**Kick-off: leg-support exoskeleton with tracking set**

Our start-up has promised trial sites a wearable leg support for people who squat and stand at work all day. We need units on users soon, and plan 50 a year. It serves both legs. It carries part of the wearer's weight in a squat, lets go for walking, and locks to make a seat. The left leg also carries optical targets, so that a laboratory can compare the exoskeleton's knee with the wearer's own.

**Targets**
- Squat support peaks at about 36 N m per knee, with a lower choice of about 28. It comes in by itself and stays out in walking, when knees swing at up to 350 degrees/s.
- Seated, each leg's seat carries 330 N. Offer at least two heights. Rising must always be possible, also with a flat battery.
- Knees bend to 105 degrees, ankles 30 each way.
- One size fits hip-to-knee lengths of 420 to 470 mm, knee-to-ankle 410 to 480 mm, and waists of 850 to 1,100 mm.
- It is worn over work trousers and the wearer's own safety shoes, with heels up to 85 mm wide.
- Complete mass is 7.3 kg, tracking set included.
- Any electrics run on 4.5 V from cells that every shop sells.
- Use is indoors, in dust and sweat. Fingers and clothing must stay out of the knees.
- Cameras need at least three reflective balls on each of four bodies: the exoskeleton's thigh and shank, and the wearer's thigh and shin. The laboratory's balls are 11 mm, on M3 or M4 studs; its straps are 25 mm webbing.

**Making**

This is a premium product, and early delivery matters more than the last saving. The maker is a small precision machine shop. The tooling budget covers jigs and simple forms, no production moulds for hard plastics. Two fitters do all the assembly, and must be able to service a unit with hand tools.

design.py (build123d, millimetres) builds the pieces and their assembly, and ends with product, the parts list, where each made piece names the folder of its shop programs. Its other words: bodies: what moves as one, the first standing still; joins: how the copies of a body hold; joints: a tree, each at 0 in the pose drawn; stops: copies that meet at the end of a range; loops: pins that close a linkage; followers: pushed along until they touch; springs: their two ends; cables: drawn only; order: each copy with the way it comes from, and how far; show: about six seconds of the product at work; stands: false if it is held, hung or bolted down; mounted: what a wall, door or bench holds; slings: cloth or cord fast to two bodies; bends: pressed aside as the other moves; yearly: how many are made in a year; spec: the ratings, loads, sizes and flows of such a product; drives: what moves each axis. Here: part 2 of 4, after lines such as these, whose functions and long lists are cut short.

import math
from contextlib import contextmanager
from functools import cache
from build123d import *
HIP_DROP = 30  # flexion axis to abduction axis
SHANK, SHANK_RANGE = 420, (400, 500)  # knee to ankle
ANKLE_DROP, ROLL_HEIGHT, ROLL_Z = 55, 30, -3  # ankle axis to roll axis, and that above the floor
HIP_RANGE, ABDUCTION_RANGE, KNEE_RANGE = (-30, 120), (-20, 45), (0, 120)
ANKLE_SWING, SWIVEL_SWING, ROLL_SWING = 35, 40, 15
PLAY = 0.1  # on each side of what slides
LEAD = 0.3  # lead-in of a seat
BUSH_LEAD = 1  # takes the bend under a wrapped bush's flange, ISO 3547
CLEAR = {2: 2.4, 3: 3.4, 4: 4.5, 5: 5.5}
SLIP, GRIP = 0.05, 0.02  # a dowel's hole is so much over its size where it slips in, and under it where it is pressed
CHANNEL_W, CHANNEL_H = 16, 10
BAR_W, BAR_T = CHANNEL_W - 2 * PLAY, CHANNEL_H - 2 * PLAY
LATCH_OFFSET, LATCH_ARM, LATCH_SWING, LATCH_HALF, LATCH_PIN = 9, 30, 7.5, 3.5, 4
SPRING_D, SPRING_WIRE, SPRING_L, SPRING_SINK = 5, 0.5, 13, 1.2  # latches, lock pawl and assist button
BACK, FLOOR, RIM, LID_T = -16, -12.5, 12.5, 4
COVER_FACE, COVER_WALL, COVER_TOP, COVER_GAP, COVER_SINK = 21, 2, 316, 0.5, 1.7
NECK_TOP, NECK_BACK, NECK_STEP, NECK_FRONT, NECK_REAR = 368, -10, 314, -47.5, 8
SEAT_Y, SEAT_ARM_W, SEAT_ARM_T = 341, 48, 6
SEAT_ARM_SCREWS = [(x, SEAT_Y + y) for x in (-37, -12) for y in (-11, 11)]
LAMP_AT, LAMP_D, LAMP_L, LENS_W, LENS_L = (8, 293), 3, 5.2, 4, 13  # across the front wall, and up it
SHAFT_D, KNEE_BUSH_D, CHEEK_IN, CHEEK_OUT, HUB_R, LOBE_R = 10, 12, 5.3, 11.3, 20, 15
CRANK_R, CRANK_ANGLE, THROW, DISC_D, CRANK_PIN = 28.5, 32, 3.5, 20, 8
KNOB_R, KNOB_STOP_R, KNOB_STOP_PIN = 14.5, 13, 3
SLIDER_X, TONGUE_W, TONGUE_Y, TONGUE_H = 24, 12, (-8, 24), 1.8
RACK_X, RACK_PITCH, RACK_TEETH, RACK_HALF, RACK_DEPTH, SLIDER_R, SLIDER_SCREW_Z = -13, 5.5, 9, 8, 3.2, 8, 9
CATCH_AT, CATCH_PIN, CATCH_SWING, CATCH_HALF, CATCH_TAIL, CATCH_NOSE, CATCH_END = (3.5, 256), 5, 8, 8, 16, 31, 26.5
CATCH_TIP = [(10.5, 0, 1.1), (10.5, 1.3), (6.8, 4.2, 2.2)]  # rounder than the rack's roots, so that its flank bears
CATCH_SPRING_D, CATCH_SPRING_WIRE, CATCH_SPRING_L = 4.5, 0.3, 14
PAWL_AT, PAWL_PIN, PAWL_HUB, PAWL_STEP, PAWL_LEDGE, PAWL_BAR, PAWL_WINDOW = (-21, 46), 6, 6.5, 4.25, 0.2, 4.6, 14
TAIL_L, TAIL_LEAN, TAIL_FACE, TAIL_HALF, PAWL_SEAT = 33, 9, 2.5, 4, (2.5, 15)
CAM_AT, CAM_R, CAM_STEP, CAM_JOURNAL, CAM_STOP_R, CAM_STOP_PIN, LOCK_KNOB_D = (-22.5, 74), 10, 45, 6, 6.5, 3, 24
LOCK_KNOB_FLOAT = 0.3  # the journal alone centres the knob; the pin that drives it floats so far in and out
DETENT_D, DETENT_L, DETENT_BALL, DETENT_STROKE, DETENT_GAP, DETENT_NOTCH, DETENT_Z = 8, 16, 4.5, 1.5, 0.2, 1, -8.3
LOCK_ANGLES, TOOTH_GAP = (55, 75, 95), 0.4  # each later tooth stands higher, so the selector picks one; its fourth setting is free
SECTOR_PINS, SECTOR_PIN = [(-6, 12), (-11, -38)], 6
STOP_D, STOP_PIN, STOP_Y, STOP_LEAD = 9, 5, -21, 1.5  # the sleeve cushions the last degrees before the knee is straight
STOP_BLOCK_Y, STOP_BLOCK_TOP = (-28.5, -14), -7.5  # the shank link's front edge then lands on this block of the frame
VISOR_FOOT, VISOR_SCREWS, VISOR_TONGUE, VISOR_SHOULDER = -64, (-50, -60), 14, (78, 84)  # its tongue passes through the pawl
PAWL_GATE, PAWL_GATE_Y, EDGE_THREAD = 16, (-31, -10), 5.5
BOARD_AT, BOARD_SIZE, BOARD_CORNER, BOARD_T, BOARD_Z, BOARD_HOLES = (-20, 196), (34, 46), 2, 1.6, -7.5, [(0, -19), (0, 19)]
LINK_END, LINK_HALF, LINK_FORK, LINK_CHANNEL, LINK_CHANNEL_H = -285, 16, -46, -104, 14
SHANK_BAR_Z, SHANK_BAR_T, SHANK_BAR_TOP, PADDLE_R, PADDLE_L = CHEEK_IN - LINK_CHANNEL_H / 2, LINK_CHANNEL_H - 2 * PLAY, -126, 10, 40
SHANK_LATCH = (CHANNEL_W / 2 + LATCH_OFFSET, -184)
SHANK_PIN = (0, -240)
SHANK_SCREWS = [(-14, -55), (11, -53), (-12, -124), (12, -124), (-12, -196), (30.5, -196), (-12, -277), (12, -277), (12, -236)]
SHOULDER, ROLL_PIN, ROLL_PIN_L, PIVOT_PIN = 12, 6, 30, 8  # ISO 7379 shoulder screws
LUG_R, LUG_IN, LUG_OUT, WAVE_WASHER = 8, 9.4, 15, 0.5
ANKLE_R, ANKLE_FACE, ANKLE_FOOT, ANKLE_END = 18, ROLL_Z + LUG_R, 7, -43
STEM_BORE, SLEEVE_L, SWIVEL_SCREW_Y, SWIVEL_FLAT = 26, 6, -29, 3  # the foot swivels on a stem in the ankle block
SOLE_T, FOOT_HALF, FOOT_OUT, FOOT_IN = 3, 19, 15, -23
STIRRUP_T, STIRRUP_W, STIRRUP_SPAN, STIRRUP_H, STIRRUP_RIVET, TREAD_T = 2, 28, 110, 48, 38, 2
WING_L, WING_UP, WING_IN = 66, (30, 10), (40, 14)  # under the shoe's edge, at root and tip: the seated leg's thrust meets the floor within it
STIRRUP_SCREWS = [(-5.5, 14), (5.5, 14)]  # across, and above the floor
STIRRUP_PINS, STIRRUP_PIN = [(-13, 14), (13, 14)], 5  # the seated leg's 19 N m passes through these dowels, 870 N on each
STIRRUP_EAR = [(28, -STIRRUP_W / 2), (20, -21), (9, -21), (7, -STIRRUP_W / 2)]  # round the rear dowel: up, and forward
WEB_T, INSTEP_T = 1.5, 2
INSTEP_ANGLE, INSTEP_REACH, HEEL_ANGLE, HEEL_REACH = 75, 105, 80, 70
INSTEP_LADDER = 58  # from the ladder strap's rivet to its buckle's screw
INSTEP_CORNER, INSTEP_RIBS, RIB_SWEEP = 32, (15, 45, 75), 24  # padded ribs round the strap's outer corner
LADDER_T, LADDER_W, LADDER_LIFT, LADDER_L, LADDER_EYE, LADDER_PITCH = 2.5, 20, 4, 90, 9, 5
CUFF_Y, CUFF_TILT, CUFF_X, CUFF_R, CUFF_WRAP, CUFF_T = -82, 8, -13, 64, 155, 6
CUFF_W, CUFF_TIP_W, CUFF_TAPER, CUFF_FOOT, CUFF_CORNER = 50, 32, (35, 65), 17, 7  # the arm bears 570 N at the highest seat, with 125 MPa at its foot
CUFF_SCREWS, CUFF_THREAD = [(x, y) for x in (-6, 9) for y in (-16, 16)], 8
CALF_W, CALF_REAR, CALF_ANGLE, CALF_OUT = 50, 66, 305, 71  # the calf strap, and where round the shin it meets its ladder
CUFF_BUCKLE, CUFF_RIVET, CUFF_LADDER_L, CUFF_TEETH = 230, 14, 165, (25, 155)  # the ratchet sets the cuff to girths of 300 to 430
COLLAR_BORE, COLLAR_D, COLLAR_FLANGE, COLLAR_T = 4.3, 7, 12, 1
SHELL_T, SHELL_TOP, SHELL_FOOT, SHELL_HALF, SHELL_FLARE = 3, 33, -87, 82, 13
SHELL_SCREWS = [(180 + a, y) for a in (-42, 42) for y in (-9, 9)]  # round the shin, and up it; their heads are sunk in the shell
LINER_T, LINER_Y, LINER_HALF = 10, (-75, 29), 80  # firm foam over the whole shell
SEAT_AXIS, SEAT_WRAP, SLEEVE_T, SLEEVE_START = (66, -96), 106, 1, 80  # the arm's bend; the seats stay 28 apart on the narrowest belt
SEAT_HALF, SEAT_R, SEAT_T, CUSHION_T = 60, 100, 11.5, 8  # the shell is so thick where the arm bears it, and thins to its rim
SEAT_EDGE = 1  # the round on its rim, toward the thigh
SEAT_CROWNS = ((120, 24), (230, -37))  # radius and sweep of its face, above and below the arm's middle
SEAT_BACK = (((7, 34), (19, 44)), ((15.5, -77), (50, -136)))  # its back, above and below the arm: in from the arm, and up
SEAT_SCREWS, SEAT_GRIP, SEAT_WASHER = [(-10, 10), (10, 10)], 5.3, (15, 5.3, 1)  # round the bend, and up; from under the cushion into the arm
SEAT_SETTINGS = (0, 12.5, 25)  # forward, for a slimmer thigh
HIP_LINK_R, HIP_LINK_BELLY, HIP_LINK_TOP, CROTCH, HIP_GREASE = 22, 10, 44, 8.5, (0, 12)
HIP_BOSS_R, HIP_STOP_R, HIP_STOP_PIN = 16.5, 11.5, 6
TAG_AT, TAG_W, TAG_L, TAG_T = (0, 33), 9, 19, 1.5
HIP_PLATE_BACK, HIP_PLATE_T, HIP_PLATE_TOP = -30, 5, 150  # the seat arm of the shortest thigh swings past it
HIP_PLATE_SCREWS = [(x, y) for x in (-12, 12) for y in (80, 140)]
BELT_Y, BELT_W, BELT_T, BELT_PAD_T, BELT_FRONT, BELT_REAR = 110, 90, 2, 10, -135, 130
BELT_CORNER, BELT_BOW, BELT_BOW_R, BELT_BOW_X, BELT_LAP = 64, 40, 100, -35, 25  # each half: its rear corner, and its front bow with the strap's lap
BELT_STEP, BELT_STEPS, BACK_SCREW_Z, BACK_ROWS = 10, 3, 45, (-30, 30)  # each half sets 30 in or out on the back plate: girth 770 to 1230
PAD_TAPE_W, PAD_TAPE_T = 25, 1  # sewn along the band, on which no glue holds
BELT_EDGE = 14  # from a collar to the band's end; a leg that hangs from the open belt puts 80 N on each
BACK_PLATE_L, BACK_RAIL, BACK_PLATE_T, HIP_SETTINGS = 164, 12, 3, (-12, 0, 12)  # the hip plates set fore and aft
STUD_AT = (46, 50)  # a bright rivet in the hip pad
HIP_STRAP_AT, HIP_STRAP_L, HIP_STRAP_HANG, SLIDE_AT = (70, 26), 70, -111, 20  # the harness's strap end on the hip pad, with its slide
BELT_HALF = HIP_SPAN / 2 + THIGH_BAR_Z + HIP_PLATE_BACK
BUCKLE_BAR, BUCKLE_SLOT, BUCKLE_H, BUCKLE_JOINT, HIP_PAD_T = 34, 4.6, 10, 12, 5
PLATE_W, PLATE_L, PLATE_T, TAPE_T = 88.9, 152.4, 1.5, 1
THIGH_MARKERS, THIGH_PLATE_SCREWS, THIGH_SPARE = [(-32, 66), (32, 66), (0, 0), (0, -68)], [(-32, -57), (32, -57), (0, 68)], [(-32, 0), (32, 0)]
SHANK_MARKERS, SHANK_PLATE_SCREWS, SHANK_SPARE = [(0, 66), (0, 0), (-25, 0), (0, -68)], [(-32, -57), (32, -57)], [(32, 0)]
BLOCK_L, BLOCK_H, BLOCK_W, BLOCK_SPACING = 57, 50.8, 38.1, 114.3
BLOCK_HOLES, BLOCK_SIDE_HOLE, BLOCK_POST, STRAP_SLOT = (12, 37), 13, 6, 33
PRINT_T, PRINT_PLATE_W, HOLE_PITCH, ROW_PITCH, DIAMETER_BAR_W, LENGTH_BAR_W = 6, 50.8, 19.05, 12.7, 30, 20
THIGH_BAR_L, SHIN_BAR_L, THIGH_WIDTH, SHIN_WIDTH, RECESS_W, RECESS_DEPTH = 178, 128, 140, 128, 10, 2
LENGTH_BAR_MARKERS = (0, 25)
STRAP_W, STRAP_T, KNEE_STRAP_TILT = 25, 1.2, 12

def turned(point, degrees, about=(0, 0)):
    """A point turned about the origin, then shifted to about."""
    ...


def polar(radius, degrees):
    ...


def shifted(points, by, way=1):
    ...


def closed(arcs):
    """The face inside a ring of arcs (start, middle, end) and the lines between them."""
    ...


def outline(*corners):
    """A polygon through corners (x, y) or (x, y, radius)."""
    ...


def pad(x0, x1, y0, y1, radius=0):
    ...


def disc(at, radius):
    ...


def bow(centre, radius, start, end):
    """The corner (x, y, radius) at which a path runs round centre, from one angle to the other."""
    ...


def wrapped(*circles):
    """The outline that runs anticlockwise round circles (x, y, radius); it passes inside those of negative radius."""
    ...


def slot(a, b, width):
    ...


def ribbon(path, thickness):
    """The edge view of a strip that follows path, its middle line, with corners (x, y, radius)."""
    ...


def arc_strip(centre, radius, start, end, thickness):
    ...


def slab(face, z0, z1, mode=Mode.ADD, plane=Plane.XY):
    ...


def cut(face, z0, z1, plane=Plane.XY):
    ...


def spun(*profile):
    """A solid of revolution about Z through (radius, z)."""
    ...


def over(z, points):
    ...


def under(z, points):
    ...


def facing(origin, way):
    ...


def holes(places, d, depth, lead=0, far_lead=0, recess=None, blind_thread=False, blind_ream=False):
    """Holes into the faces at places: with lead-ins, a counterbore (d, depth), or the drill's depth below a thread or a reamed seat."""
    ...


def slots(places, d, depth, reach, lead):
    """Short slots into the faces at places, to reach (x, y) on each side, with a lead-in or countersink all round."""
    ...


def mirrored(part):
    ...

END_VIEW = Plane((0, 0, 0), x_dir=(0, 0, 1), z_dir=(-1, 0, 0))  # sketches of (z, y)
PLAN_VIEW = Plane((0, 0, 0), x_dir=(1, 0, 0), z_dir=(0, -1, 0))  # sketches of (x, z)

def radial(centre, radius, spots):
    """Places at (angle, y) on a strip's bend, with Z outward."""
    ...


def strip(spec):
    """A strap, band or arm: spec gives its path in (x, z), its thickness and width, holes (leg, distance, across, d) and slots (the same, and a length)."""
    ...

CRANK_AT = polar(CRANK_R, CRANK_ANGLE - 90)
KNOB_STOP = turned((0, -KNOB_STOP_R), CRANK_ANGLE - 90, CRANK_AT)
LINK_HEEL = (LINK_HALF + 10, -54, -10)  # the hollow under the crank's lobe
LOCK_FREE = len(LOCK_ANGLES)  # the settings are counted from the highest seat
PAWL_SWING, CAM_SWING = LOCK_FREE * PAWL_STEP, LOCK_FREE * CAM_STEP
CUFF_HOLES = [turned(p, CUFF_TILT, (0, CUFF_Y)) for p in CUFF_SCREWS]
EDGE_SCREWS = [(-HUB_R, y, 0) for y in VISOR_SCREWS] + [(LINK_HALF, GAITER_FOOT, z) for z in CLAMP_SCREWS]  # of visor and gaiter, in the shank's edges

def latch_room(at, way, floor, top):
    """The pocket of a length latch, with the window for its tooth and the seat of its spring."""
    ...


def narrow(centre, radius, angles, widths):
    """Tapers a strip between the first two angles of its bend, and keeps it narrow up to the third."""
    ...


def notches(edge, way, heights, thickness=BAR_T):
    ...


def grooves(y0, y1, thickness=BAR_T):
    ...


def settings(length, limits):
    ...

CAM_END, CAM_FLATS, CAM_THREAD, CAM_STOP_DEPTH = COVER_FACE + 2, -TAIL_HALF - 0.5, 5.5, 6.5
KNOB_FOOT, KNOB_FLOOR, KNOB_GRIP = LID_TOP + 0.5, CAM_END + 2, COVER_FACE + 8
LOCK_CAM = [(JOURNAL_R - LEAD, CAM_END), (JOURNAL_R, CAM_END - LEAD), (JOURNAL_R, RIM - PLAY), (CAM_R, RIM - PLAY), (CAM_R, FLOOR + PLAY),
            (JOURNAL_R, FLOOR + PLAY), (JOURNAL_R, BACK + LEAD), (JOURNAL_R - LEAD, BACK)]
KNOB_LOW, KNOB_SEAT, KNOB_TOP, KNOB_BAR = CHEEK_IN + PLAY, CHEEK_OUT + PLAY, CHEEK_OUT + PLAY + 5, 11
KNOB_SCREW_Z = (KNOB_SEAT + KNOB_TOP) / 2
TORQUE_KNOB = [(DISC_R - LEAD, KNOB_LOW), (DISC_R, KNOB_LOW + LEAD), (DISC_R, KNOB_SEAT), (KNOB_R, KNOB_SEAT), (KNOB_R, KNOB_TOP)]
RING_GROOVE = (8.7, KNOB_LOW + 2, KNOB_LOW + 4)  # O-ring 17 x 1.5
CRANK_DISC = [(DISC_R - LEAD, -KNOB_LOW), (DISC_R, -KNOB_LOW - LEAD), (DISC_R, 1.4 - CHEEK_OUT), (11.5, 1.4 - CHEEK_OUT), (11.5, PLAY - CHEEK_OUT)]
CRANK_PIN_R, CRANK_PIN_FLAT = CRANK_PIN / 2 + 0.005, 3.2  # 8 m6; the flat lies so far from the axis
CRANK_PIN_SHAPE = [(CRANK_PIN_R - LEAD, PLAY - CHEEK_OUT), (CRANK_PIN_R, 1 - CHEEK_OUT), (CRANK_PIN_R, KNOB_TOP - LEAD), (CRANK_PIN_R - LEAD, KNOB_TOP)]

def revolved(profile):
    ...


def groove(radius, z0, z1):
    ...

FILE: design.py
def make_slider():
    """A channel round the gas spring's eye. Its last tooth passes the catch at 95 degrees of knee or more."""
    half, top, root, r = RIM - 0.15, TONGUE_Y[1], RACK_X + RACK_DEPTH, TONGUE_W / 2
    rack = [(0, top), (root, top + 2.5, 0.5), (root, top, 1.05), (RACK_X, top)]  # each tooth has a back wall that stops the catch
    for k in range(1, RACK_TEETH):
        y = top - k * RACK_PITCH
        rack += [(RACK_X, y + RACK_PITCH - 0.8), (root, y + 2.2, 1.05), (root, y, 1.05), (RACK_X, y)]
    with BuildPart() as slider:
        slab(wrapped((0, 0, SLIDER_R), (0, top - r, r + 1)), -half, half)
        slab(outline(*rack, (RACK_X, y - 3, 0.5), (-7, y - 3), (-7, 0)), -RACK_HALF, RACK_HALF)
        slab(wrapped((-7, y - 2, 1), (2.4, -13.2, -5.3), (0, 0, SLIDER_R)), -RACK_HALF, RACK_HALF)
        slab(slot((0, TONGUE_Y[0] + r), (0, top - r), TONGUE_W), -half - TONGUE_H, half + TONGUE_H)
        cut(pad(-SLIDER_R - 0.4, 20, -40, 40), -CHEEK_IN, CHEEK_IN)
        holes(over(half + TONGUE_H, [(0, 0)]), CRANK_PIN + SLIP, 2 * (half + TONGUE_H), LEAD, LEAD)
        holes([facing((SLIDER_R, 0, SLIDER_SCREW_Z), (1, 0, 0))], 3, SLIDER_R)  # a set screw holds the pin, so that the spring can be changed
    return slider.part


def make_catch():  # drawn swung out
    """The tail balances the nose, so that a heel strike can't throw it in. Under load it pulls itself into the rack."""
    nose, half = [turned((x, y - CATCH_NOSE, *r), -CATCH_SWING) for x, y, *r in CATCH_TIP], RIM - 0.5
    with BuildPart() as catch:
        slab(outline((-3, -31.5, 1), (1, -31.4), *nose, (3.5, -9, 6), (5.5, -3, 6), (5.5, 3, 6), (3.2, 8, 6), (3.2, CATCH_END, 2), (-3, CATCH_END, 2),
                     (-3, 8, 6), (-5.8, 3, 6), (-5.8, -3, 6), (-3, -9, 6)), -half, half)
        for way in (1, -1):
            cut(pad(-20, 20, -40, -6), *sorted((way * CATCH_HALF, way * RIM)))
        slab(disc((0, 0), 4.5), 0.15 - RIM, RIM - 0.15)
        holes(over(RIM - 0.15, [(0, 0)]), CATCH_PIN + PLAY, 2 * RIM - 0.3, LEAD, LEAD)
        holes([facing((-3, CATCH_TAIL, 0), (-1, 0, 0))], CATCH_SPRING_D + 0.8, SPRING_SINK)
    return catch.part


def make_lock_pawl():  # drawn at the highest seat
    """A loop: the teeth come through its window and bear on the crossbar, so that its two sides are pulled straight."""
    ledge, inner, outer, half = -PAWL_AT[1], PAWL_LEDGE, PAWL_LEDGE - PAWL_BAR, RIM - 0.15
    heel, tip = (turned((-TAIL_FACE, y), -TAIL_LEAN) for y in (9, TAIL_L))
    with BuildPart() as pawl:
        slab(outline((inner, ledge - 10, 1.2), (inner, ledge + 2, 20), (2.5, -10, 6), (PAWL_HUB, -3, 6), (PAWL_HUB, tip[1], 1.5), (*tip, 1.5), (*heel, 6),
                     (-PAWL_HUB, 3, 6), (-PAWL_HUB, -3, 6), (-2.5, -10, 6), (outer, ledge - 1, 10), (outer + 1.8, ledge - 10, 1.2)), -half, half)
        for way in (1, -1):
            cut(pad(-20, 20, PAWL_HUB, 40), *sorted((way * TAIL_HALF, way * RIM)))
            cut(pad(-20, 20, -60, -PAWL_HUB), *sorted((way * (RIM - 0.5), way * RIM)))
        for width, foot in ((PAWL_WINDOW, ledge), (PAWL_GATE, PAWL_GATE_Y[0])):
            cut(pad(-width / 2, width / 2, foot, PAWL_GATE_Y[1], 1.6), -10, 10, END_VIEW)
        holes(over(half, [(0, 0)]), PAWL_PIN + PLAY, 2 * half, LEAD, LEAD)
        holes([facing((PAWL_HUB, PAWL_SEAT[1], 0), (1, 0, 0))], SPRING_D + 0.8, PAWL_HUB - PAWL_SEAT[0])
    return pawl.part


def on_ledge(setting, out):
    """The point of the pawl's ledge that lies so far out from its edge, on the thigh."""
    return turned((PAWL_LEDGE - out, -PAWL_AT[1]), -setting * PAWL_STEP, PAWL_AT)


def make_lock_sector():
    """A stair of three teeth. Each face lies flat on the pawl's ledge at its own setting, and passes under it at the next."""
    height = math.dist(on_ledge(0, 0), on_ledge(1, 0)) - TOOTH_GAP
    teeth = []
    for setting, knee in reversed(list(enumerate(LOCK_ANGLES))):
        teeth += [turned(on_ledge(setting, height), -knee), (*turned(on_ledge(setting, -1.1), -knee), 1.05)]
    with BuildPart() as sector:
        slab(outline((*turned(teeth[0], -12), 2), *teeth, (-17, 8, 12), (-17, LINK_FORK + 2, 5), (-5.7, LINK_FORK + 2, 5), (-5.7, 5.5, 5), (2, 8.5, 3)),
             PLAY - CHEEK_IN, CHEEK_IN - PLAY)
        holes(over(CHEEK_IN - PLAY, SECTOR_PINS), SECTOR_PIN + PLAY, 2 * (CHEEK_IN - PLAY), LEAD, LEAD)
    return sector.part


def make_lock_cam():
    """X is the way that the knob points. Each setting has a flat for the pawl's tail and a notch for the detent, on one side for each leg."""
    with BuildPart() as cam:
        add(revolved(LOCK_CAM))
        for setting in range(LOCK_FREE + 1):
            lean, turn = TAIL_LEAN + setting * PAWL_STEP, CAM_SWING - setting * CAM_STEP
            flat = turned((PAWL_AT[0] - CAM_AT[0], PAWL_AT[1] - CAM_AT[1]), lean)[0] - TAIL_FACE
            for way in (1, -1):
                cut(Rot(0, 0, way * (lean + turn)) * pad(flat, 15, -15, 15), CAM_FLATS, RIM)
                cut(disc(polar(CAM_R - DETENT_NOTCH + 2.5, way * turn), 2.5), FLOOR, CAM_FLATS)
        holes(over(CAM_END, [(0, 0)]), 3, CAM_THREAD, blind_thread=True)
        holes(over(RIM - PLAY, [(CAM_STOP_R, 0)]), CAM_STOP_PIN - GRIP, CAM_STOP_DEPTH, LEAD, blind_ream=True)
    return cam.part


def make_lock_knob():
    """One screw holds it on the cam, so that it comes off before the lid; the cam's stop pin drives it."""
    r, foot = LOCK_KNOB_D / 2, KNOB_FOOT
    with BuildPart() as knob:
        add(spun((0, foot), (r, foot), (r, COVER_FACE), (0, COVER_FACE)))
        slab(wrapped((5.5 - r, 0, 5), (0, 0, 5), (r - 1.5, 0, 1), (0, 0, 5)), COVER_FACE, KNOB_GRIP)  # the grip is a pointer, to eye and glove
        fillet(knob.faces().sort_by(Axis.Z)[-1].edges(), 0.8)
        holes(under(foot, [(0, 0)]), CAM_JOURNAL + PLAY, CAM_END - foot, LEAD)
        slots(under(foot, [(CAM_STOP_R, 0)]), CAM_STOP_PIN + 2 * PLAY, 3.2, (LOCK_KNOB_FLOAT, 0), LEAD)
        holes(over(KNOB_GRIP, [(0, 0)]), CLEAR[3], KNOB_GRIP - CAM_END, recess=(6.2, KNOB_GRIP - KNOB_FLOOR))
    return knob.part


def make_torque_knob():
    with BuildPart() as knob:
        add(revolved(TORQUE_KNOB))
        groove(*RING_GROOVE)
        for way in (1, -1):
            cut(pad(-20, 20, *sorted((way * KNOB_BAR / 2, way * 20))), KNOB_SEAT + 1.5, KNOB_TOP)  # leaves the finger bar
        clear = KNOB_STOP_R - KNOB_STOP_PIN / 2 - 0.1
        cut(wrapped((-20, 20, 1), (-20, -20, 1), (0, -20, 1.5), (0, -clear - 1.5, 1.5), (0, 0, 0.01 - clear), (0, clear + 1.5, 1.5), (0, 20, 1.5)), KNOB_SEAT,
            KNOB_TOP)  # half a turn round the stop pin
        holes(under(KNOB_LOW, [(THROW, 0)]), CRANK_PIN + SLIP, KNOB_TOP - KNOB_LOW, LEAD)
        holes([facing((KNOB_R, 0, KNOB_SCREW_Z), (1, 0, 0))], 3, KNOB_R - THROW)  # a set screw holds it on the pin's flat
    return knob.part


def make_crank_disc():
    with BuildPart() as part:
        add(revolved(CRANK_DISC))
        holes(over(-KNOB_LOW, [(THROW, 0)]), CRANK_PIN - GRIP, CHEEK_OUT - CHEEK_IN, LEAD)
    return part.part


def make_crank_pin():
    """Its flat hands the disc's torque on to the knob. It is pressed in with the knob on it, and both in one ring, so that they stand in line."""
    with BuildPart() as pin:
        add(revolved(CRANK_PIN_SHAPE))
        cut(pad(CRANK_PIN_FLAT, CRANK_PIN, -CRANK_PIN, CRANK_PIN), KNOB_SEAT, KNOB_TOP)
    return pin.part


def tube(outer, inner, length):
    with BuildPart() as part:
        add(spun((inner / 2, 0), (outer / 2, 0), (outer / 2, length), (inner / 2, length)))
    return part.part


def make_stop_sleeve():
    return tube(STOP_D, STOP_PIN, RIM - STOP_BLOCK_TOP - 1)


def make_latch_spring():  # the envelope of its coils
    return tube(SPRING_D, SPRING_D - 2 * SPRING_WIRE, SPRING_L)


def make_catch_spring():  # the envelope of its coils
    return tube(CATCH_SPRING_D, CATCH_SPRING_D - 2 * CATCH_SPRING_WIRE, CATCH_SPRING_L)


def make_control_board():
    with BuildPart() as board:
        with BuildSketch():
            RectangleRounded(*BOARD_SIZE, BOARD_CORNER)
        extrude(amount=BOARD_T)
        holes(over(BOARD_T, BOARD_HOLES), 3.2, BOARD_T)
    return board.part


# ---------------------------------------------------------------- shank, ankle and foot
def link_outline():
    h = LINK_HALF
    return wrapped((0, 0, HUB_R), (10 - HUB_R, VISOR_FOOT, 10), (-h - 40, -110, -40), (4 - h, LINK_END + 4, 4), (h - 4, LINK_END + 4, 4), (h + 8, -232, -8),
                   (31, -218, 5), (31, -178, 5), (h + 8, -163, -8), LINK_HEEL, (*CRANK_AT, LOBE_R))


@cache
def make_shank_link_left():
    channel, latch_floor = CHEEK_IN - LINK_CHANNEL_H, CHEEK_IN - CHANNEL_H
    with BuildPart() as link:
        slab(link_outline(), -CHEEK_OUT, CHEEK_IN)
        cut(pad(-40, 50, LINK_FORK, 40), -CHEEK_IN, CHEEK_IN)  # the knee's fork
        cut(pad(-CHANNEL_W / 2, CHANNEL_W / 2, LINK_END - 5, LINK_CHANNEL, 3.2), channel, CHEEK_IN)
        latch_room(SHANK_LATCH, -1, latch_floor, CHEEK_IN)
        cut(pad(-13.5, 13.6, LINK_CHANNEL + 3, -62, 3.2), CUFF_THREAD - CHEEK_OUT, CHEEK_IN)  # lightening
        holes(under(-CHEEK_OUT, [(0, 0)]), KNEE_BUSH_D, CHEEK_OUT - CHEEK_IN, BUSH_LEAD)
        holes(under(-CHEEK_OUT, [CRANK_AT]), DISC_D, CHEEK_OUT - CHEEK_IN, far_lead=LEAD, recess=(23.4, 1.5))
        holes(over(-CHEEK_IN, SECTOR_PINS), SECTOR_PIN - GRIP, CHEEK_OUT - CHEEK_IN, LEAD)
        holes(over(latch_floor, [SHANK_LATCH]), LATCH_PIN - GRIP, latch_floor + CHEEK_OUT, LEAD)
        holes(under(-CHEEK_OUT, SHANK_SCREWS), CLEAR[3], CHEEK_OUT + CHEEK_IN, recess=(6, 6))
        holes(under(-CHEEK_OUT, CUFF_HOLES), 4, CUFF_THREAD)
        holes([facing(p, (p[0], 0, 0)) for p in EDGE_SCREWS], 3, EDGE_THREAD, blind_thread=True)
    return link.part


def make_shank_link_right():
    return mirrored(make_shank_link_left())


def make_shank_lid():
    t = CHEEK_OUT - CHEEK_IN
    with BuildPart() as lid:
        slab(link_outline(), -t / 2, t / 2)
        for top, foot in ((-72, -146), (-164, -220)):  # lightening
            cut(slot((0, top), (0, foot), 12), -t / 2, t / 2)
        holes(over(t / 2, [(0, 0)]), KNEE_BUSH_D, t, BUSH_LEAD, BUSH_LEAD)
        for places, d in (([CRANK_AT], DISC_D), (SECTOR_PINS, SECTOR_PIN + SLIP), ([SHANK_LATCH], LATCH_PIN + SLIP), ([SHANK_PIN], LATCH_PIN - GRIP),
                          ([KNOB_STOP], KNOB_STOP_PIN - GRIP)):
            holes(over(t / 2, places), d, t, LEAD, LEAD)
        holes(over(t / 2, SHANK_SCREWS), 3, t)
    return lid.part


def make_shank_bar():
    """Origin on the ankle axis."""
    h, top, steps, pin = BAR_W / 2, SHANK + SHANK_BAR_TOP, settings(SHANK, SHANK_RANGE), SHANK + SHANK_PIN[1]
    with BuildPart() as bar:
        slab(outline((-PADDLE_R, -PADDLE_R, PADDLE_R), (PADDLE_R, -PADDLE_R, PADDLE_R), (PADDLE_R, 36, 20), (h, 50, 20), (h, top, 2), (-h, top, 2),
                     (-h, 50, 20), (-PADDLE_R, 36, 20)), -SHANK_BAR_T / 2, SHANK_BAR_T / 2)
        for way in (1, -1):
            cut(pad(-20, 20, -20, PADDLE_L), *sorted((way * BAR_T / 2, way * SHANK_BAR_T)))
        notches(h, -1, [SHANK + SHANK_LATCH[1] - LATCH_ARM + step for step in steps], SHANK_BAR_T)
        grooves(pin + steps[0], pin + steps[-1], SHANK_BAR_T)
        grooves(PADDLE_L + 6, pin + steps[0] - 9, SHANK_BAR_T)
        holes(over(BAR_T / 2, [(0, 0)]), PIVOT_PIN + 2, BAR_T, LEAD, LEAD)
        holes(over(BAR_T / 2, [(0, 18), (0, 32)]), 5, BAR_T)
    return bar.part


def make_ankle_block():
    """Origin on the ankle axis. The flanks of the vee are its stops. A screw's head in the slot keeps the stem in, and stops the swivel."""
    inner, seat = ROLL_Z - LUG_R, -SHOULDER / 2
    apex = (0, -PADDLE_R / math.sin(math.radians(ANKLE_SWING)))
    head, height, _ = CAP_HEADS[4]
    reach = turned((SWIVEL_FLAT + height, head / 2), SWIVEL_SWING)[1] - PLAY
    with BuildPart() as block:
        slab(outline((-ANKLE_R, ANKLE_R, ANKLE_R - 0.5), (-ANKLE_R, -15, 40), (-LUG_OUT, ANKLE_END, 3), (LUG_OUT, ANKLE_END, 3), (ANKLE_R, -15, 40),
                     (ANKLE_R, ANKLE_R, ANKLE_R - 0.5)), inner, ANKLE_FACE)
        slab(disc((0, 0), 9), seat - 12, inner)
        cut(outline((*apex, PADDLE_R - 1), turned((0, 60), -ANKLE_SWING, apex), turned((0, 60), ANKLE_SWING, apex)) & pad(-50, 50, -8, 50), seat, ANKLE_FACE)
        cut(disc((0, 0), PADDLE_R + 0.5), seat, ANKLE_FACE)
        for half, floor in ((reach, ROLL_Z), (reach + 2, inner + 3)):
            cut(Pos(0, SWIVEL_SCREW_Y) * pad(-half, half, -head / 2 - 0.2, head / 2 + 0.2, 2.2), inner, floor)
        holes(over(seat, [(0, 0)]), 6, 12)
        holes([facing((0, ANKLE_END, ROLL_Z), (0, -1, 0))], PIVOT_PIN + 2, STEM_BORE, LEAD, blind_ream=True)
    return block.part


STEM_R, STEM_FOOT, STEM_TOP = PIVOT_PIN / 2 - 0.015, ANKLE_DROP + ANKLE_END - 1, ANKLE_DROP + ANKLE_END + STEM_BORE
ANKLE_STEM = [(STEM_R - 0.5, STEM_TOP), (STEM_R, STEM_TOP - 0.5), (STEM_R, STEM_FOOT + 0.4), (STEM_R + 0.4, STEM_FOOT)]


def make_ankle_swivel():
    """Origin on the roll axis, Z up the stem. The flat under the lug stops the roll."""
    with BuildPart() as swivel:
        add(revolved(ANKLE_STEM))
        slab(pad(-BAR_W / 2, BAR_W / 2, -LUG_R, LUG_R), -ANKLE_FOOT, STEM_FOOT)
        holes([facing((BAR_W / 2, 0, 0), (1, 0, 0))], ROLL_PIN + 2, BAR_W, BUSH_LEAD, BUSH_LEAD)
        cut(Pos(0, ANKLE_DROP + SWIVEL_SCREW_Y) * pad(-10, 10, -3.7, 3.7), -10, -SWIVEL_FLAT, PLAN_VIEW)
        holes([facing((0, SWIVEL_FLAT, ANKLE_DROP + SWIVEL_SCREW_Y), (0, 1, 0))], 4, PIVOT_PIN)
    return swivel.part


def make_foot_block():
    """Origin on the roll axis."""
    swing = math.radians(ROLL_SWING)
    top, bottom = -ANKLE_FOOT * math.cos(swing) - LUG_R * math.sin(swing), SOLE_T - ROLL_HEIGHT
    with BuildPart() as block:
        slab(foot_plan(), -top, -bottom, plane=PLAN_VIEW)
        for x0, x1 in ((LUG_IN, LUG_OUT), (-LUG_OUT, -LUG_IN)):
            slab(outline((-LUG_R, top), (LUG_R, top), (LUG_R, LUG_R, LUG_R), (-LUG_R, LUG_R, LUG_R)), x0, x1, plane=END_VIEW)
        cut(pad(-14, 14, -10, 9, 4.2), 3 - top, -bottom, PLAN_VIEW)  # lightening
        holes([facing((LUG_OUT, 0, 0), (1, 0, 0))], ROLL_PIN + SLIP, 2 * LUG_OUT, LEAD, LEAD)
        holes(under(FOOT_IN, shifted(STIRRUP_SCREWS, (0, -ROLL_HEIGHT))), 4, 9, blind_thread=True)
        holes(under(FOOT_IN, shifted(STIRRUP_PINS, (0, -ROLL_HEIGHT))), STIRRUP_PIN - GRIP, 10, LEAD, blind_ream=True)
    return block.part


def foot_plan():
    return outline((-FOOT_HALF, FOOT_IN, 3), (FOOT_HALF, FOOT_IN, 3), (FOOT_HALF, FOOT_OUT, 11), (-FOOT_HALF, FOOT_OUT, 11))


def make_sole():
    with BuildPart() as sole:
        slab(foot_plan(), 0, SOLE_T)
    return sole.part


# A strip's path lies in (x, z). The stirrup's x is up from the floor; the foot straps' x runs away from their rivets.
STIRRUP_BASE = TREAD_T + STIRRUP_T / 2
STIRRUP = dict(t=STIRRUP_T, w=STIRRUP_W, path=[(STIRRUP_H, -STIRRUP_T / 2), (STIRRUP_BASE, -STIRRUP_T / 2, 1.5 * STIRRUP_T),
                                               (STIRRUP_BASE, STIRRUP_T / 2 - STIRRUP_SPAN, 1.5 * STIRRUP_T), (STIRRUP_H, STIRRUP_T / 2 - STIRRUP_SPAN)],
               holes=[(0, STIRRUP_H - STIRRUP_RIVET, 0, 4.2), (2, STIRRUP_RIVET - STIRRUP_H, 0, 4.2), *[(0, STIRRUP_H - y, x, CLEAR[4]) for x, y in STIRRUP_SCREWS]])
HEEL_SIDE, INSTEP_SIDE = STIRRUP_T + WEB_T / 2, STIRRUP_T + WEB_T + INSTEP_T / 2
HEEL_STRAP = dict(t=WEB_T, w=25, path=[(-12, -HEEL_SIDE), (HEEL_REACH, -HEEL_SIDE, 44), (HEEL_REACH, HEEL_SIDE - STIRRUP_SPAN, 44),
                                       (-12, HEEL_SIDE - STIRRUP_SPAN)], holes=[(0, 12, 0, 4.1), (2, -12, 0, 4.1)])
INSTEP_OUTER = -INSTEP_SIDE - LADDER_T - LADDER_LIFT
INSTEP_STRAP = dict(t=INSTEP_T, w=38, path=[(30, INSTEP_OUTER), (INSTEP_REACH, INSTEP_OUTER, INSTEP_CORNER), (INSTEP_REACH, INSTEP_SIDE - STIRRUP_SPAN, 58),
                                            (-14, INSTEP_SIDE - STIRRUP_SPAN)],
                    holes=[(0, INSTEP_LADDER - 30, 0, COLLAR_D + 0.2), (2, -14, 0, 4.1)])


@cache
def make_stirrup_left():
    edge = STIRRUP_W / 2
    with BuildPart() as stirrup:
        add(strip(STIRRUP))
        slab(ribbon([(WING_UP[0], -STIRRUP_T / 2), STIRRUP["path"][1], (STIRRUP_BASE, -WING_IN[0])], STIRRUP_T), -WING_L, -edge, plane=PLAN_VIEW)
        cut(outline((WING_UP[0], edge), (WING_UP[0], WING_L), (WING_UP[1], WING_L)), -STIRRUP_T, 0)
        cut(outline((-WING_IN[0], edge), (-WING_IN[0], WING_L), (-WING_IN[1], WING_L)), -TREAD_T - STIRRUP_T, 0, END_VIEW)
        slab(outline(*STIRRUP_EAR), -STIRRUP_T, 0)
        holes(over(0, [p[::-1] for p in STIRRUP_PINS]), STIRRUP_PIN + SLIP, STIRRUP_T)
    return stirrup.part


def make_stirrup_right():
    return mirrored(make_stirrup_left())


def make_tread():
    edge, bend = STIRRUP_W / 2, 2 * STIRRUP_T
    with BuildPart() as tread:
        slab(outline((-bend, -edge), (-bend, WING_L), (-WING_IN[1], WING_L), (-WING_IN[0], edge), (bend - STIRRUP_SPAN, edge), (bend - STIRRUP_SPAN, -edge)),
             -TREAD_T / 2, TREAD_T / 2)
    return tread.part


def make_heel_strap():
    return strip(HEEL_STRAP)


def make_instep_strap():
    return strip(INSTEP_STRAP)


def curved(centre, radius, start, end, thickness, width):
    """A strip that lies round the outside of a bend."""
    r = radius + thickness / 2
    return dict(t=thickness, w=width, path=[turned((r, 0), start, centre), bow(centre, r, start, end), turned((r, 0), end, centre)])


INSTEP_RIB = curved((0, 0), INSTEP_CORNER + INSTEP_T / 2, 90 + RIB_SWEEP / 2, 90 - RIB_SWEEP / 2, WEB_T, INSTEP_STRAP["w"])


def make_instep_rib():
    return strip(INSTEP_RIB)


# ---------------------------------------------------------------- shin cuff
CUFF_SIDE = -CHEEK_OUT - CUFF_T / 2
CUFF_CENTRE = (CUFF_X, CUFF_SIDE - CUFF_R)
SHELL_R, CUFF_OUT = CUFF_R - CUFF_T / 2, CUFF_R + CUFF_T / 2
LADDER_R = CUFF_OUT + LADDER_LIFT + LADDER_T / 2


def round_shin(angle, out, behind, *radius):
    """A point so far out from the shin's axis at that angle, and so far along the tangent toward the calf."""
    return turned((out, behind, *radius), angle, CUFF_CENTRE)


def shin_corner(first, second, radius):
    """The corner at which two tangents round the shin, each (angle, out), meet."""
    turn = math.radians(second[0] - first[0])
    return round_shin(*first, (second[1] - first[1] * math.cos(turn)) / math.sin(turn), radius)


def cuff_ladder_path():
    """From its eye on the calf strap, round the arm's tip and through the buckle."""
    eye, tail = (CALF_ANGLE, CALF_OUT + (WEB_T + LADDER_T) / 2), round_shin(CUFF_BUCKLE, LADDER_R, -32, 30)
    return [round_shin(*eye, CUFF_RIVET + LADDER_EYE), shin_corner((CUFF_BUCKLE, LADDER_R), eye, 48), tail, turned((0, -20), CUFF_BUCKLE - 50, tail)]


CUFF_LADDER = dict(t=LADDER_T, w=LADDER_W, path=cuff_ladder_path(), holes=[(0, LADDER_EYE, 0, 4.1)])
CALF_STRAP_SIDE = -CHEEK_OUT - CUFF_T - WEB_T / 2

CALF_STRAP = dict(t=WEB_T, w=CALF_W, path=[(CUFF_X, CALF_STRAP_SIDE), (CALF_REAR, CALF_STRAP_SIDE, 50),
                                           shin_corner((CALF_ANGLE, CALF_OUT), (360, CALF_REAR - CUFF_X), 40), round_shin(CALF_ANGLE, CALF_OUT, CUFF_RIVET - 10)],
                  holes=[*[(0, x - CUFF_X, y, COLLAR_D + 0.2) for x, y in CUFF_SCREWS], (2, -10, 0, 4.1)])


def make_cuff_arm():
    """Widest at its foot, where the shin's thrust bends it most."""
    with BuildPart() as arm:
        with BuildSketch(PLAN_VIEW):
            add([ribbon([(CUFF_FOOT, CUFF_SIDE), (CUFF_X, CUFF_SIDE)], CUFF_T), arc_strip(CUFF_CENTRE, CUFF_R, 90, 90 + CUFF_WRAP, CUFF_T)])
        extrude(amount=CUFF_W / 2, both=True)
        chamfer(arm.edges().filter_by(Axis.Z).group_by(Axis.X)[-1], CUFF_CORNER)  # clears the thigh frame in a full squat
        narrow(CUFF_CENTRE, CUFF_R, [90 + a for a in (*CUFF_TAPER, CUFF_WRAP)], (CUFF_W, CUFF_TIP_W))
        holes(over(-CHEEK_OUT, CUFF_SCREWS), CLEAR[4], CUFF_T)
        holes(radial(CUFF_CENTRE, CUFF_OUT + 0.5, [(CUFF_BUCKLE, 0)]), CLEAR[4], CUFF_T + 1)
        holes(radial(CUFF_CENTRE, CUFF_OUT + 0.5, SHELL_SCREWS), 3, CUFF_T + 1)
    return arm.part


def make_shin_shell():
    """Origin on the shin's axis, at the cuff's height. Its foot flares away from the leg."""
    r = SHELL_R - SHELL_T / 2
    side = SHELL_R * math.cos(math.radians(SHELL_HALF))
    with BuildPart() as shell:
        add(Solid.revolve(ribbon([(-r, SHELL_TOP + 1), (-r, LINER_Y[0] - 4, 8), (-r - SHELL_FLARE, SHELL_FOOT - 4)], SHELL_T).rotate(Axis.Y, -88), 176, Axis.Y))
        slab(outline((-side, SHELL_TOP, 8), (-90, SHELL_TOP), (-90, SHELL_FOOT), (-side, SHELL_FOOT, 16)), -90, 90, Mode.INTERSECT)
        holes([place * Rot(180, 0, 0) for place in radial((0, 0), SHELL_R - SHELL_T - 0.2, SHELL_SCREWS)], CLEAR[3], SHELL_T + 1, 1.9)
        holes(radial((0, 0), SHELL_R + 0.5, [(way * CUFF_BUCKLE, 0) for way in (1, -1)]), 9, SHELL_T + 1)  # for the head of the buckle's screw, on either leg
    return shell.part


def make_shin_liner():
    with BuildPart() as liner:
        slab(arc_strip((0, 0), SHELL_R - SHELL_T - LINER_T / 2, 180 - LINER_HALF, 180 + LINER_HALF, LINER_T), -LINER_Y[1], -LINER_Y[0], plane=PLAN_VIEW)
    return liner.part


def collar_profile(grip):
    return [(COLLAR_D / 2, -grip), (COLLAR_D / 2, 0), (COLLAR_FLANGE / 2, 0), (COLLAR_FLANGE / 2, COLLAR_T)]


def collar(grip):
    """A screw clamps through it onto the metal, and not through the webbing or the plastic."""
    with BuildPart() as part:
        add(revolved(collar_profile(grip)))
        holes(over(COLLAR_T, [(0, 0)]), COLLAR_BORE, COLLAR_T + grip)
    return part.part


def make_strap_collar():
    return collar(WEB_T)


def make_belt_collar():
    return collar(BELT_T)


def make_calf_strap():
    return strip(CALF_STRAP)


# ---------------------------------------------------------------- seat
SEAT_SIDE, SEAT_FOOT, SEAT_END = NECK_BACK - SEAT_ARM_T / 2, -46, 90 - SEAT_WRAP
SEAT_BEND = SEAT_SIDE - SEAT_AXIS[1]
SEAT_IN, SEAT_OUT = SEAT_BEND - SEAT_ARM_T / 2, SEAT_BEND + SEAT_ARM_T / 2
SEAT_ARM = dict(t=SEAT_ARM_T, w=SEAT_ARM_W, path=[(SEAT_FOOT, SEAT_SIDE), bow(SEAT_AXIS, SEAT_BEND, 90, SEAT_END), turned((SEAT_BEND, 0), SEAT_END, SEAT_AXIS)],
                holes=sorted({(0, x + forward - SEAT_FOOT, y - SEAT_Y, CLEAR[5]) for x, y in SEAT_ARM_SCREWS for forward in SEAT_SETTINGS}))
SEAT_THREADS = [(angle, way * y) for angle, y in SEAT_SCREWS for way in (1, -1)]  # on either leg the upper pair is used
SEAT_SLEEVE = curved(SEAT_AXIS, SEAT_OUT, SLEEVE_START, SEAT_END, SLEEVE_T, SEAT_ARM_W + 2)


def make_seat_arm():
    with BuildPart() as arm:
        add(strip(SEAT_ARM))
        holes(radial(SEAT_AXIS, SEAT_OUT + 0.5, SEAT_THREADS), 5, SEAT_ARM_T + 1)
    return arm.part


def make_seat_sleeve():
    return strip(SEAT_SLEEVE)


def swept(*arcs):
    """The solid between the Y axis and a row of arcs (start, middle, end), from below upward."""
    axis = [(Vector(1, y),) * 3 for y in (arcs[-1][2].Y, arcs[0][0].Y)]
    return Solid.revolve(closed([*map(tuple, arcs), *axis]).rotate(Axis.Y, -85), 170, Axis.Y)


def seat_dish(depth=0):
    """All that lies in front of the shell's face, less depth. Origin on the axis of the arm's bend, at the arm's height."""
    upper, lower = [[Vector(turned((radius - depth, 0), f * sweep, (SEAT_R - radius, 0))) for f in (0, 0.5, 1)] for radius, sweep in SEAT_CROWNS]
    return swept(lower[::-1], upper).translate((SEAT_IN - SEAT_T - SEAT_R, 0, 0))


def seat_oval(inset=0):
    side = [(SEAT_HALF - 50, -45, 46 - inset), (SEAT_HALF - 38, 3, 38 - inset)]
    return wrapped(*shifted(side[::-1], (0, 0), -1), (0, -102, 30 - inset), *side)


def make_seat_shell():
    """A lens in section. Its back lies in the arm's bend over the arm's whole height, and runs down to the tip as a keel."""
    upper, lower = [[Vector(SEAT_IN - x, y) for x, y in ((0, way * SEAT_ARM_W / 2), *points)] for way, points in zip((1, -1), SEAT_BACK)]
    dish = seat_dish()
    with BuildPart() as shell:
        add(swept(lower[::-1], upper))
        slab(seat_oval(), -150, -10, Mode.INTERSECT, END_VIEW)
        add(dish, mode=Mode.SUBTRACT)
        rim = [edge for face in shell.faces() if abs(face.normal_at().X) < 0.01 for edge in face.edges()]
        fillet([edge for edge in rim if dish.distance_to(edge @ 0.5) < 0.01], SEAT_EDGE)
        holes([place * Rot(180, 0, 0) for place in radial((0, 0), SEAT_IN - 15, SEAT_SCREWS)], CLEAR[5], 16, recess=(SEAT_WASHER[0] + 0.6, 15 - SEAT_GRIP))
    return shell.part


def make_seat_cushion():
    hollow = seat_dish(CUSHION_T)
    with BuildPart() as cushion:
        add(seat_dish())
        add(hollow, mode=Mode.SUBTRACT)
        slab(seat_oval(2), -150, -10, Mode.INTERSECT, END_VIEW)
        fillet([edge for edge in cushion.edges().filter_by(GeomType.BSPLINE) if hollow.distance_to(edge @ 0.5) < 0.01], 3)
    return cushion.part


# ---------------------------------------------------------------- hip and belt
HIP_STOP_LEAN = sum(HIP_RANGE) / 2
HIP_STOP_AT = polar(HIP_STOP_R, 90 + HIP_STOP_LEAN)


def make_hip_link():
    """Origin on the flexion axis."""
    low, belly, waist = -HIP_DROP - LUG_R, (0, HIP_LINK_BELLY, HIP_LINK_R), 10 - HIP_DROP
    with BuildPart() as link:
        slab(wrapped(belly, (0, HIP_LINK_TOP - 16, 16), belly, (-LUG_OUT - 10, waist, -10), (0.5 - LUG_OUT, low - 1, 0.5),
                     (LUG_OUT - 0.5, low - 1, 0.5), (LUG_OUT + 10, waist, -10)), -LUG_R, LUG_R)
        slab(outline((-LUG_R, low, LUG_R), (LUG_R, low, LUG_R), (LUG_R, 50), (-LUG_R, 50)), -30, 30, Mode.INTERSECT, END_VIEW)
        for way in (1, -1):
            cut(pad(-30, 30, -HIP_BOSS_R - 0.7, 50), *sorted((way * BAR_T / 2, way * LUG_R)))
        cut(pad(-LUG_IN, LUG_IN, low - 5, CROTCH - HIP_DROP, 1.6), -LUG_R, LUG_R)
        holes(over(BAR_T / 2, [(0, 0)]), PIVOT_PIN + 2, BAR_T, LEAD, LEAD)
        holes(over(BAR_T / 2, [HIP_STOP_AT]), HIP_STOP_PIN - GRIP, BAR_T, LEAD, LEAD)
        holes(over(BAR_T / 2, [TAG_AT]), 3, BAR_T)
        holes(over(BAR_T / 2, [HIP_GREASE]), 4, BAR_T)  # a bright screw plugs this grease hole
        holes([facing((LUG_OUT, -HIP_DROP, 0), (1, 0, 0))], ROLL_PIN + SLIP, 2 * LUG_OUT, LEAD, LEAD)
    return link.part


def make_hip_tag():
    with BuildPart() as tag:
        slab(slot((0, 0), (0, TAG_W - TAG_L), TAG_W), -TAG_T / 2, TAG_T / 2)
        holes(over(TAG_T / 2, [(0, 0)]), CLEAR[3], TAG_T)
    return tag.part


def make_hip_plate():
    face, half = -SHOULDER / 2, (HIP_RANGE[1] - HIP_RANGE[0]) / 2
    with BuildPart() as plate:
        slab(wrapped((0, 0, HIP_BOSS_R), *[(x, y, 8) for x, y in ((12, 70), (12, HIP_PLATE_TOP - 8), (-12, HIP_PLATE_TOP - 8), (-12, 70))]),
             HIP_PLATE_BACK, HIP_PLATE_BACK + HIP_PLATE_T)
        slab(disc((0, 0), HIP_BOSS_R), HIP_PLATE_BACK, face)
        cut(slot((0, 44), (0, 134), 12), HIP_PLATE_BACK, face)
        cut(pad(-11, 11, -11, 11, 7), HIP_PLATE_BACK, face - 12)  # lightening
        with BuildSketch(Plane.XY.offset(face)):  # the stop pin's slot
            SlotArc(Edge.make_circle(HIP_STOP_R, start_angle=90.5 - half, end_angle=89.5 + half), HIP_STOP_PIN + 0.3)
        extrude(amount=-6, mode=Mode.SUBTRACT)
        holes(over(face, [(0, 0)]), 6, 12)
        holes(over(HIP_PLATE_BACK + HIP_PLATE_T, HIP_PLATE_SCREWS), 4, HIP_PLATE_T)
    return plate.part


def on_bow(depth, beyond):
    """A point that lies depth inside the belt's outer face, so far beyond the end of its front bow."""
    return turned((-beyond, BELT_BOW_R - depth), BELT_BOW, (BELT_BOW_X, BELT_HALF - BELT_BOW_R))


def belt_half(thickness, width, depth, lap, end):
    """A layer of one half of the belt, from the front to the back."""
    side, rear = BELT_HALF - depth, BELT_REAR - depth
    front = bow((BELT_BOW_X, BELT_HALF - BELT_BOW_R), BELT_BOW_R - depth, 90 + BELT_BOW, 90)
    return dict(t=thickness, w=width, path=[on_bow(depth, lap), front, (rear, side, BELT_CORNER - depth), (rear, end)])


BELT_HOLES = sorted({(x + shift, y - BELT_Y) for x, y in HIP_PLATE_SCREWS for shift in HIP_SETTINGS})  # one at each setting of the hip plate's screws
BELT_BAND = belt_half(BELT_T, BELT_W, BELT_T / 2, BELT_LAP, BACK_SCREW_Z - BELT_EDGE)
BELT_BAND["holes"] = [*[(1, x - BELT_BAND["path"][1][0], y, COLLAR_D + 0.2) for x, y in BELT_HOLES], *[(2, -BELT_EDGE, y, COLLAR_D + 0.2) for y in BACK_ROWS]]
BELT_PAD_END = BACK_PLATE_L / 2 + BELT_STEPS * BELT_STEP
PAD_TAPE = belt_half(PAD_TAPE_T, PAD_TAPE_W, BELT_T + PAD_TAPE_T / 2, BELT_LAP, BELT_PAD_END)
BELT_PAD = belt_half(BELT_PAD_T, BELT_W + 10, BELT_T + PAD_TAPE_T + BELT_PAD_T / 2, BELT_LAP + 5, BELT_PAD_END)
BELT_PAD["slots"] = [(1, x - BELT_PAD["path"][1][0], y, COLLAR_FLANGE + 1, BELT_HOLES[-1][0] - x) for x, y in BELT_HOLES[:2]]
STRAP_BEND = on_bow(-WEB_T / 2, (on_bow(-WEB_T / 2, 0)[0] - BELT_FRONT + WEB_T / 2) / math.cos(math.radians(BELT_BOW)))
BUCKLE_STRAP = dict(t=WEB_T, w=50, path=[on_bow(-WEB_T / 2, 0), (*STRAP_BEND, 30), *shifted(
    [(-WEB_T / 2, BUCKLE_BAR - WEB_T / 2, 1.5 * WEB_T), (-WEB_T * 1.5 - 8, BUCKLE_BAR - WEB_T / 2, 1.5 * WEB_T), (-WEB_T * 1.5 - 8, 44, 6),
     (-WEB_T * 1.5 - PLAY, 56, 6), (-WEB_T * 1.5 - PLAY, 130)], (BELT_FRONT, 0))])


def make_belt_band():
    return strip(BELT_BAND)


def make_pad_tape():
    return strip(PAD_TAPE)


def make_belt_pad():
    return strip(BELT_PAD)


BACK_HOLES = [(way * (BACK_SCREW_Z + k * BELT_STEP), y) for way in (1, -1) for k in range(-BELT_STEPS, BELT_STEPS + 1) for y in BACK_ROWS]


def make_back_plate():
    span, bay_pitch = BACK_ROWS[1] - BACK_ROWS[0], (BACK_PLATE_L - BACK_RAIL) / 2
    with BuildPart() as plate:
        with BuildSketch():
            RectangleRounded(BACK_PLATE_L, span + BACK_RAIL, 4)
            with GridLocations(bay_pitch, 0, 2, 1):
                RectangleRounded(bay_pitch - BACK_RAIL, span - BACK_RAIL, 6, mode=Mode.SUBTRACT)
        extrude(amount=BACK_PLATE_T)
        holes(over(BACK_PLATE_T, BACK_HOLES), 4, BACK_PLATE_T)
    return plate.part


def make_back_pad():
    with BuildPart() as part:
        with BuildSketch():
            RectangleRounded(BACK_PLATE_L, BELT_PAD["w"], 4)
        extrude(amount=CUSHION_T)
    return part.part


def make_buckle_strap():
    return strip(BUCKLE_STRAP)


def make_hip_pad():
    top = BELT_Y - BELT_PAD["w"] / 2 - 0.5
    with BuildPart() as part:
        slab(outline((-42, top, 4), (-36, -18, 26), (58, -18, 26), (96, top, 4)), -HIP_PAD_T / 2, HIP_PAD_T / 2)
        holes(over(HIP_PAD_T / 2, [STUD_AT]), 4.1, HIP_PAD_T)
    return part.part


def make_hip_strap():
    with BuildPart() as strap:
        slab(pad(0, HIP_STRAP_L, -STRAP_W / 2, STRAP_W / 2, 1), 0, WEB_T)
    return strap.part


# ---------------------------------------------------------------- tracking set
def metal_plate(tapped, spare):
    with BuildPart() as plate:
        with BuildSketch():
            RectangleRounded(PLATE_W, PLATE_L, 1)
        extrude(amount=PLATE_T)
        holes(over(PLATE_T, tapped), 3, PLATE_T)
        holes(over(PLATE_T, spare), 5, PLATE_T)
    return plate.part


def make_thigh_marker_plate():
    return metal_plate(THIGH_MARKERS + THIGH_PLATE_SCREWS, THIGH_SPARE)


def make_shank_marker_plate():
    return metal_plate(SHANK_MARKERS + SHANK_PLATE_SCREWS, SHANK_SPARE)


def block_holes():
    return [facing((x, BLOCK_H, 0), (0, 1, 0)) for x in BLOCK_HOLES] + [facing((0, BLOCK_H - BLOCK_SIDE_HOLE, 0), (-1, 0, 0))]


def make_saddle_block():
    """X runs in from the outer face, Y up from the foot that lies on the limb."""
    with BuildPart() as block:
        with BuildSketch():
            add(pad(0, BLOCK_L, 0, BLOCK_H))
            with Locations((BLOCK_L + 2, -5)):
                Circle(45, mode=Mode.SUBTRACT)
        extrude(amount=BLOCK_W / 2, both=True)
        fillet(block.edges().filter_by(Axis.Z), 1.5)
        chamfer(block.faces().filter_by(Axis.Z).edges(), 1)
        cut(outline((-1, BLOCK_POST), (BLOCK_POST, BLOCK_POST, 3), (BLOCK_POST, -1), (11, -1), (11, 19, 9), (-1, 19)), -STRAP_SLOT / 2, STRAP_SLOT / 2)  # for 25 mm webbing
        holes(block_holes(), 5, 7.5)  # for M4 heat-set inserts
    return block.part


def diameter_bar(length, width):
    """X runs from the marker plate's end; the marker stands midway between the blocks."""
    with BuildPart() as bar:
        slab(pad(0, length, -DIAMETER_BAR_W / 2, DIAMETER_BAR_W / 2, 2), 0, PRINT_T)
        chamfer(bar.edges().group_by(Axis.Z)[-1], 1)
        for across, floor in ((CLEAR[4], 0), (RECESS_W, PRINT_T - RECESS_DEPTH)):
            cut(slot((width / 2 + 12, 0), (length - 9, 0), across), floor, PRINT_T)
        holes(over(PRINT_T, [(x, 0) for x in (*BLOCK_HOLES, width / 2)]), CLEAR[4], PRINT_T)
    return bar.part


def make_thigh_diameter_bar():
    return diameter_bar(THIGH_BAR_L, THIGH_WIDTH)


def make_shin_diameter_bar():
    return diameter_bar(SHIN_BAR_L, SHIN_WIDTH)


def make_length_bar():
    ends = [(0, way * BLOCK_SPACING / 2) for way in (1, -1)]
    with BuildPart() as bar:
        slab(slot(*[(0, y * 1.1) for _, y in ends], LENGTH_BAR_W), 0, PRINT_T)
        chamfer(bar.edges().group_by(Axis.Z)[-1], 1)
        holes(over(PRINT_T, ends + [(0, y) for y in LENGTH_BAR_MARKERS]), CLEAR[4], PRINT_T)
    return bar.part


def plate_hole(row, pitches):
    return row * ROW_PITCH, pitches * HOLE_PITCH


def make_printed_marker_plate():
    """Origin midway between its two screws, which are the ends of the first row."""
    with BuildPart() as plate:
        slab(pad(ROW_PITCH - PRINT_PLATE_W / 2, ROW_PITCH + PRINT_PLATE_W / 2, -PLATE_L / 2, PLATE_L / 2, 2), 0, PRINT_T)
        chamfer(plate.edges().group_by(Axis.Z)[-1], 1)
        holes(over(PRINT_T, [plate_hole(row, k - 3 + row % 2 / 2) for row in range(3) for k in range(7 - row % 2)]), CLEAR[4], PRINT_T)
    return plate.part


# ---------------------------------------------------------------- bought parts
BUTTON_HEADS, CAP_HEADS = {3: (5.7, 1.65, 2), 4: (7.6, 2.2, 2.5), 5: (9.5, 2.75, 3)}, {2: (3.8, 2, 1.5), 3: (5.5, 3, 2.5), 4: (7, 4, 3)}  # diameter, height, key


def keyed(profile, top, key, depth):
    """A screw of that profile, with a hexagon socket."""
    with BuildPart() as screw:
        add(spun(*profile))
        with BuildSketch(Plane.XY.offset(top)):
            RegularPolygon(key / 2, 6, major_radius=False)
        extrude(amount=-depth, mode=Mode.SUBTRACT)
    return screw.part


def make_button_screw(d, length):
    head, height, key = BUTTON_HEADS[d]
    return keyed([(0, -length), (d / 2, -length), (d / 2, 0), (head / 2, 0), (head / 2, height / 4), (head / 3, height, d / 3), (0, height)], height, key,
                 0.6 * height)


def make_cap_screw(d, length):
    head, height, key = CAP_HEADS[d]
    return keyed([(0, -length), (d / 2, -length), (d / 2, 0), (head / 2, 0), (head / 2, height, 0.2), (0, height)], height, key, 0.55 * height)


def make_countersunk_screw(length):
    return keyed([(0, -length), (1.5, -length), (1.5, -1.86), (3.36, 0), (0, 0)], 0, 2, 1.2)


def make_set_screw(length):
    return keyed([(0, -length), (1.15, -length), (1.5, 0.35 - length), (1.5, 0), (0, 0)], 0, 1.5, 1.5)


def make_shoulder_screw(d, length, thread, thread_l, neck, neck_l, head, height):
    return keyed([(0, -thread_l), (thread / 2, -thread_l), (thread / 2, -neck_l), (neck / 2, -neck_l), (neck / 2, 0), (d / 2, 0), (d / 2, length),
                  (head / 2, length), (head / 2, length + height, 0.5), (0, length + height)], length + height, d / 2, 0.6 * height)


def turned_part(*profile):
    with BuildPart() as part:
        add(spun(*profile))
    return part.part


def make_dowel(d, length):
    c = d / 10
    return turned_part((0, 0), (d / 2 - c, 0), (d / 2, c), (d / 2, length - c), (d / 2 - c, length), (0, length))


def make_bush(bore, length, flange):
    r = bore / 2 + 0.02
    return turned_part((r, 1 - length), (bore / 2 + 1, 1 - length), (bore / 2 + 1, 0), (flange / 2, 0), (flange / 2, 1), (r + 0.5, 1), (r, 0.5))


def make_rivet(grip):
    return turned_part((0, -grip - 2.4), (2.6, -grip - 2.4, 2.5), (3.5, -grip), (2, -grip), (2, 0), (3.5, 0), (2.6, 2.4, 2.5), (0, 2.4))


def make_insert(d, length=6):
    return turned_part((d / 2, -length), (d / 2 + 0.5, -length), (d / 2 + 0.5, 0), (d / 2, 0))


def make_thumb_screw():
    return turned_part((0, -6), (1.5, -6), (1.5, 0), (6, 0, 0.3), (6, 2.5, 0.3), (0, 2.5))


def make_detent_body():
    r, bore = DETENT_D / 2, DETENT_BALL / 2 + 0.05
    with BuildPart() as body:
        add(spun((0, -DETENT_L), (r - 0.6, -DETENT_L), (r, 0.6 - DETENT_L), (r, -0.6), (r - 0.6, 0), (bore - 0.08, 0), (bore - 0.08, -0.27), (bore, -0.27),
                 (bore, -10), (0, -10)))
        cut(pad(-r, r, -0.6, 0.6), -DETENT_L, 1.5 - DETENT_L)
    return body.part


def make_detent_ball():
    with BuildPart() as ball:
        with Locations((0, 0, DETENT_STROKE - DETENT_BALL / 2)):
            Sphere(DETENT_BALL / 2)
    return ball.part


def make_lamp():
    with BuildPart() as lamp:
        add(spun((0, 0), (1.9, 0), (1.9, 1), (LAMP_D / 2, 1), (LAMP_D / 2, LAMP_L, 1.4), (0, LAMP_L)))
        with GridLocations(2.5, 0, 2, 1):
            Box(0.5, 0.5, 4, align=(Align.CENTER, Align.CENTER, Align.MAX))
    return lamp.part
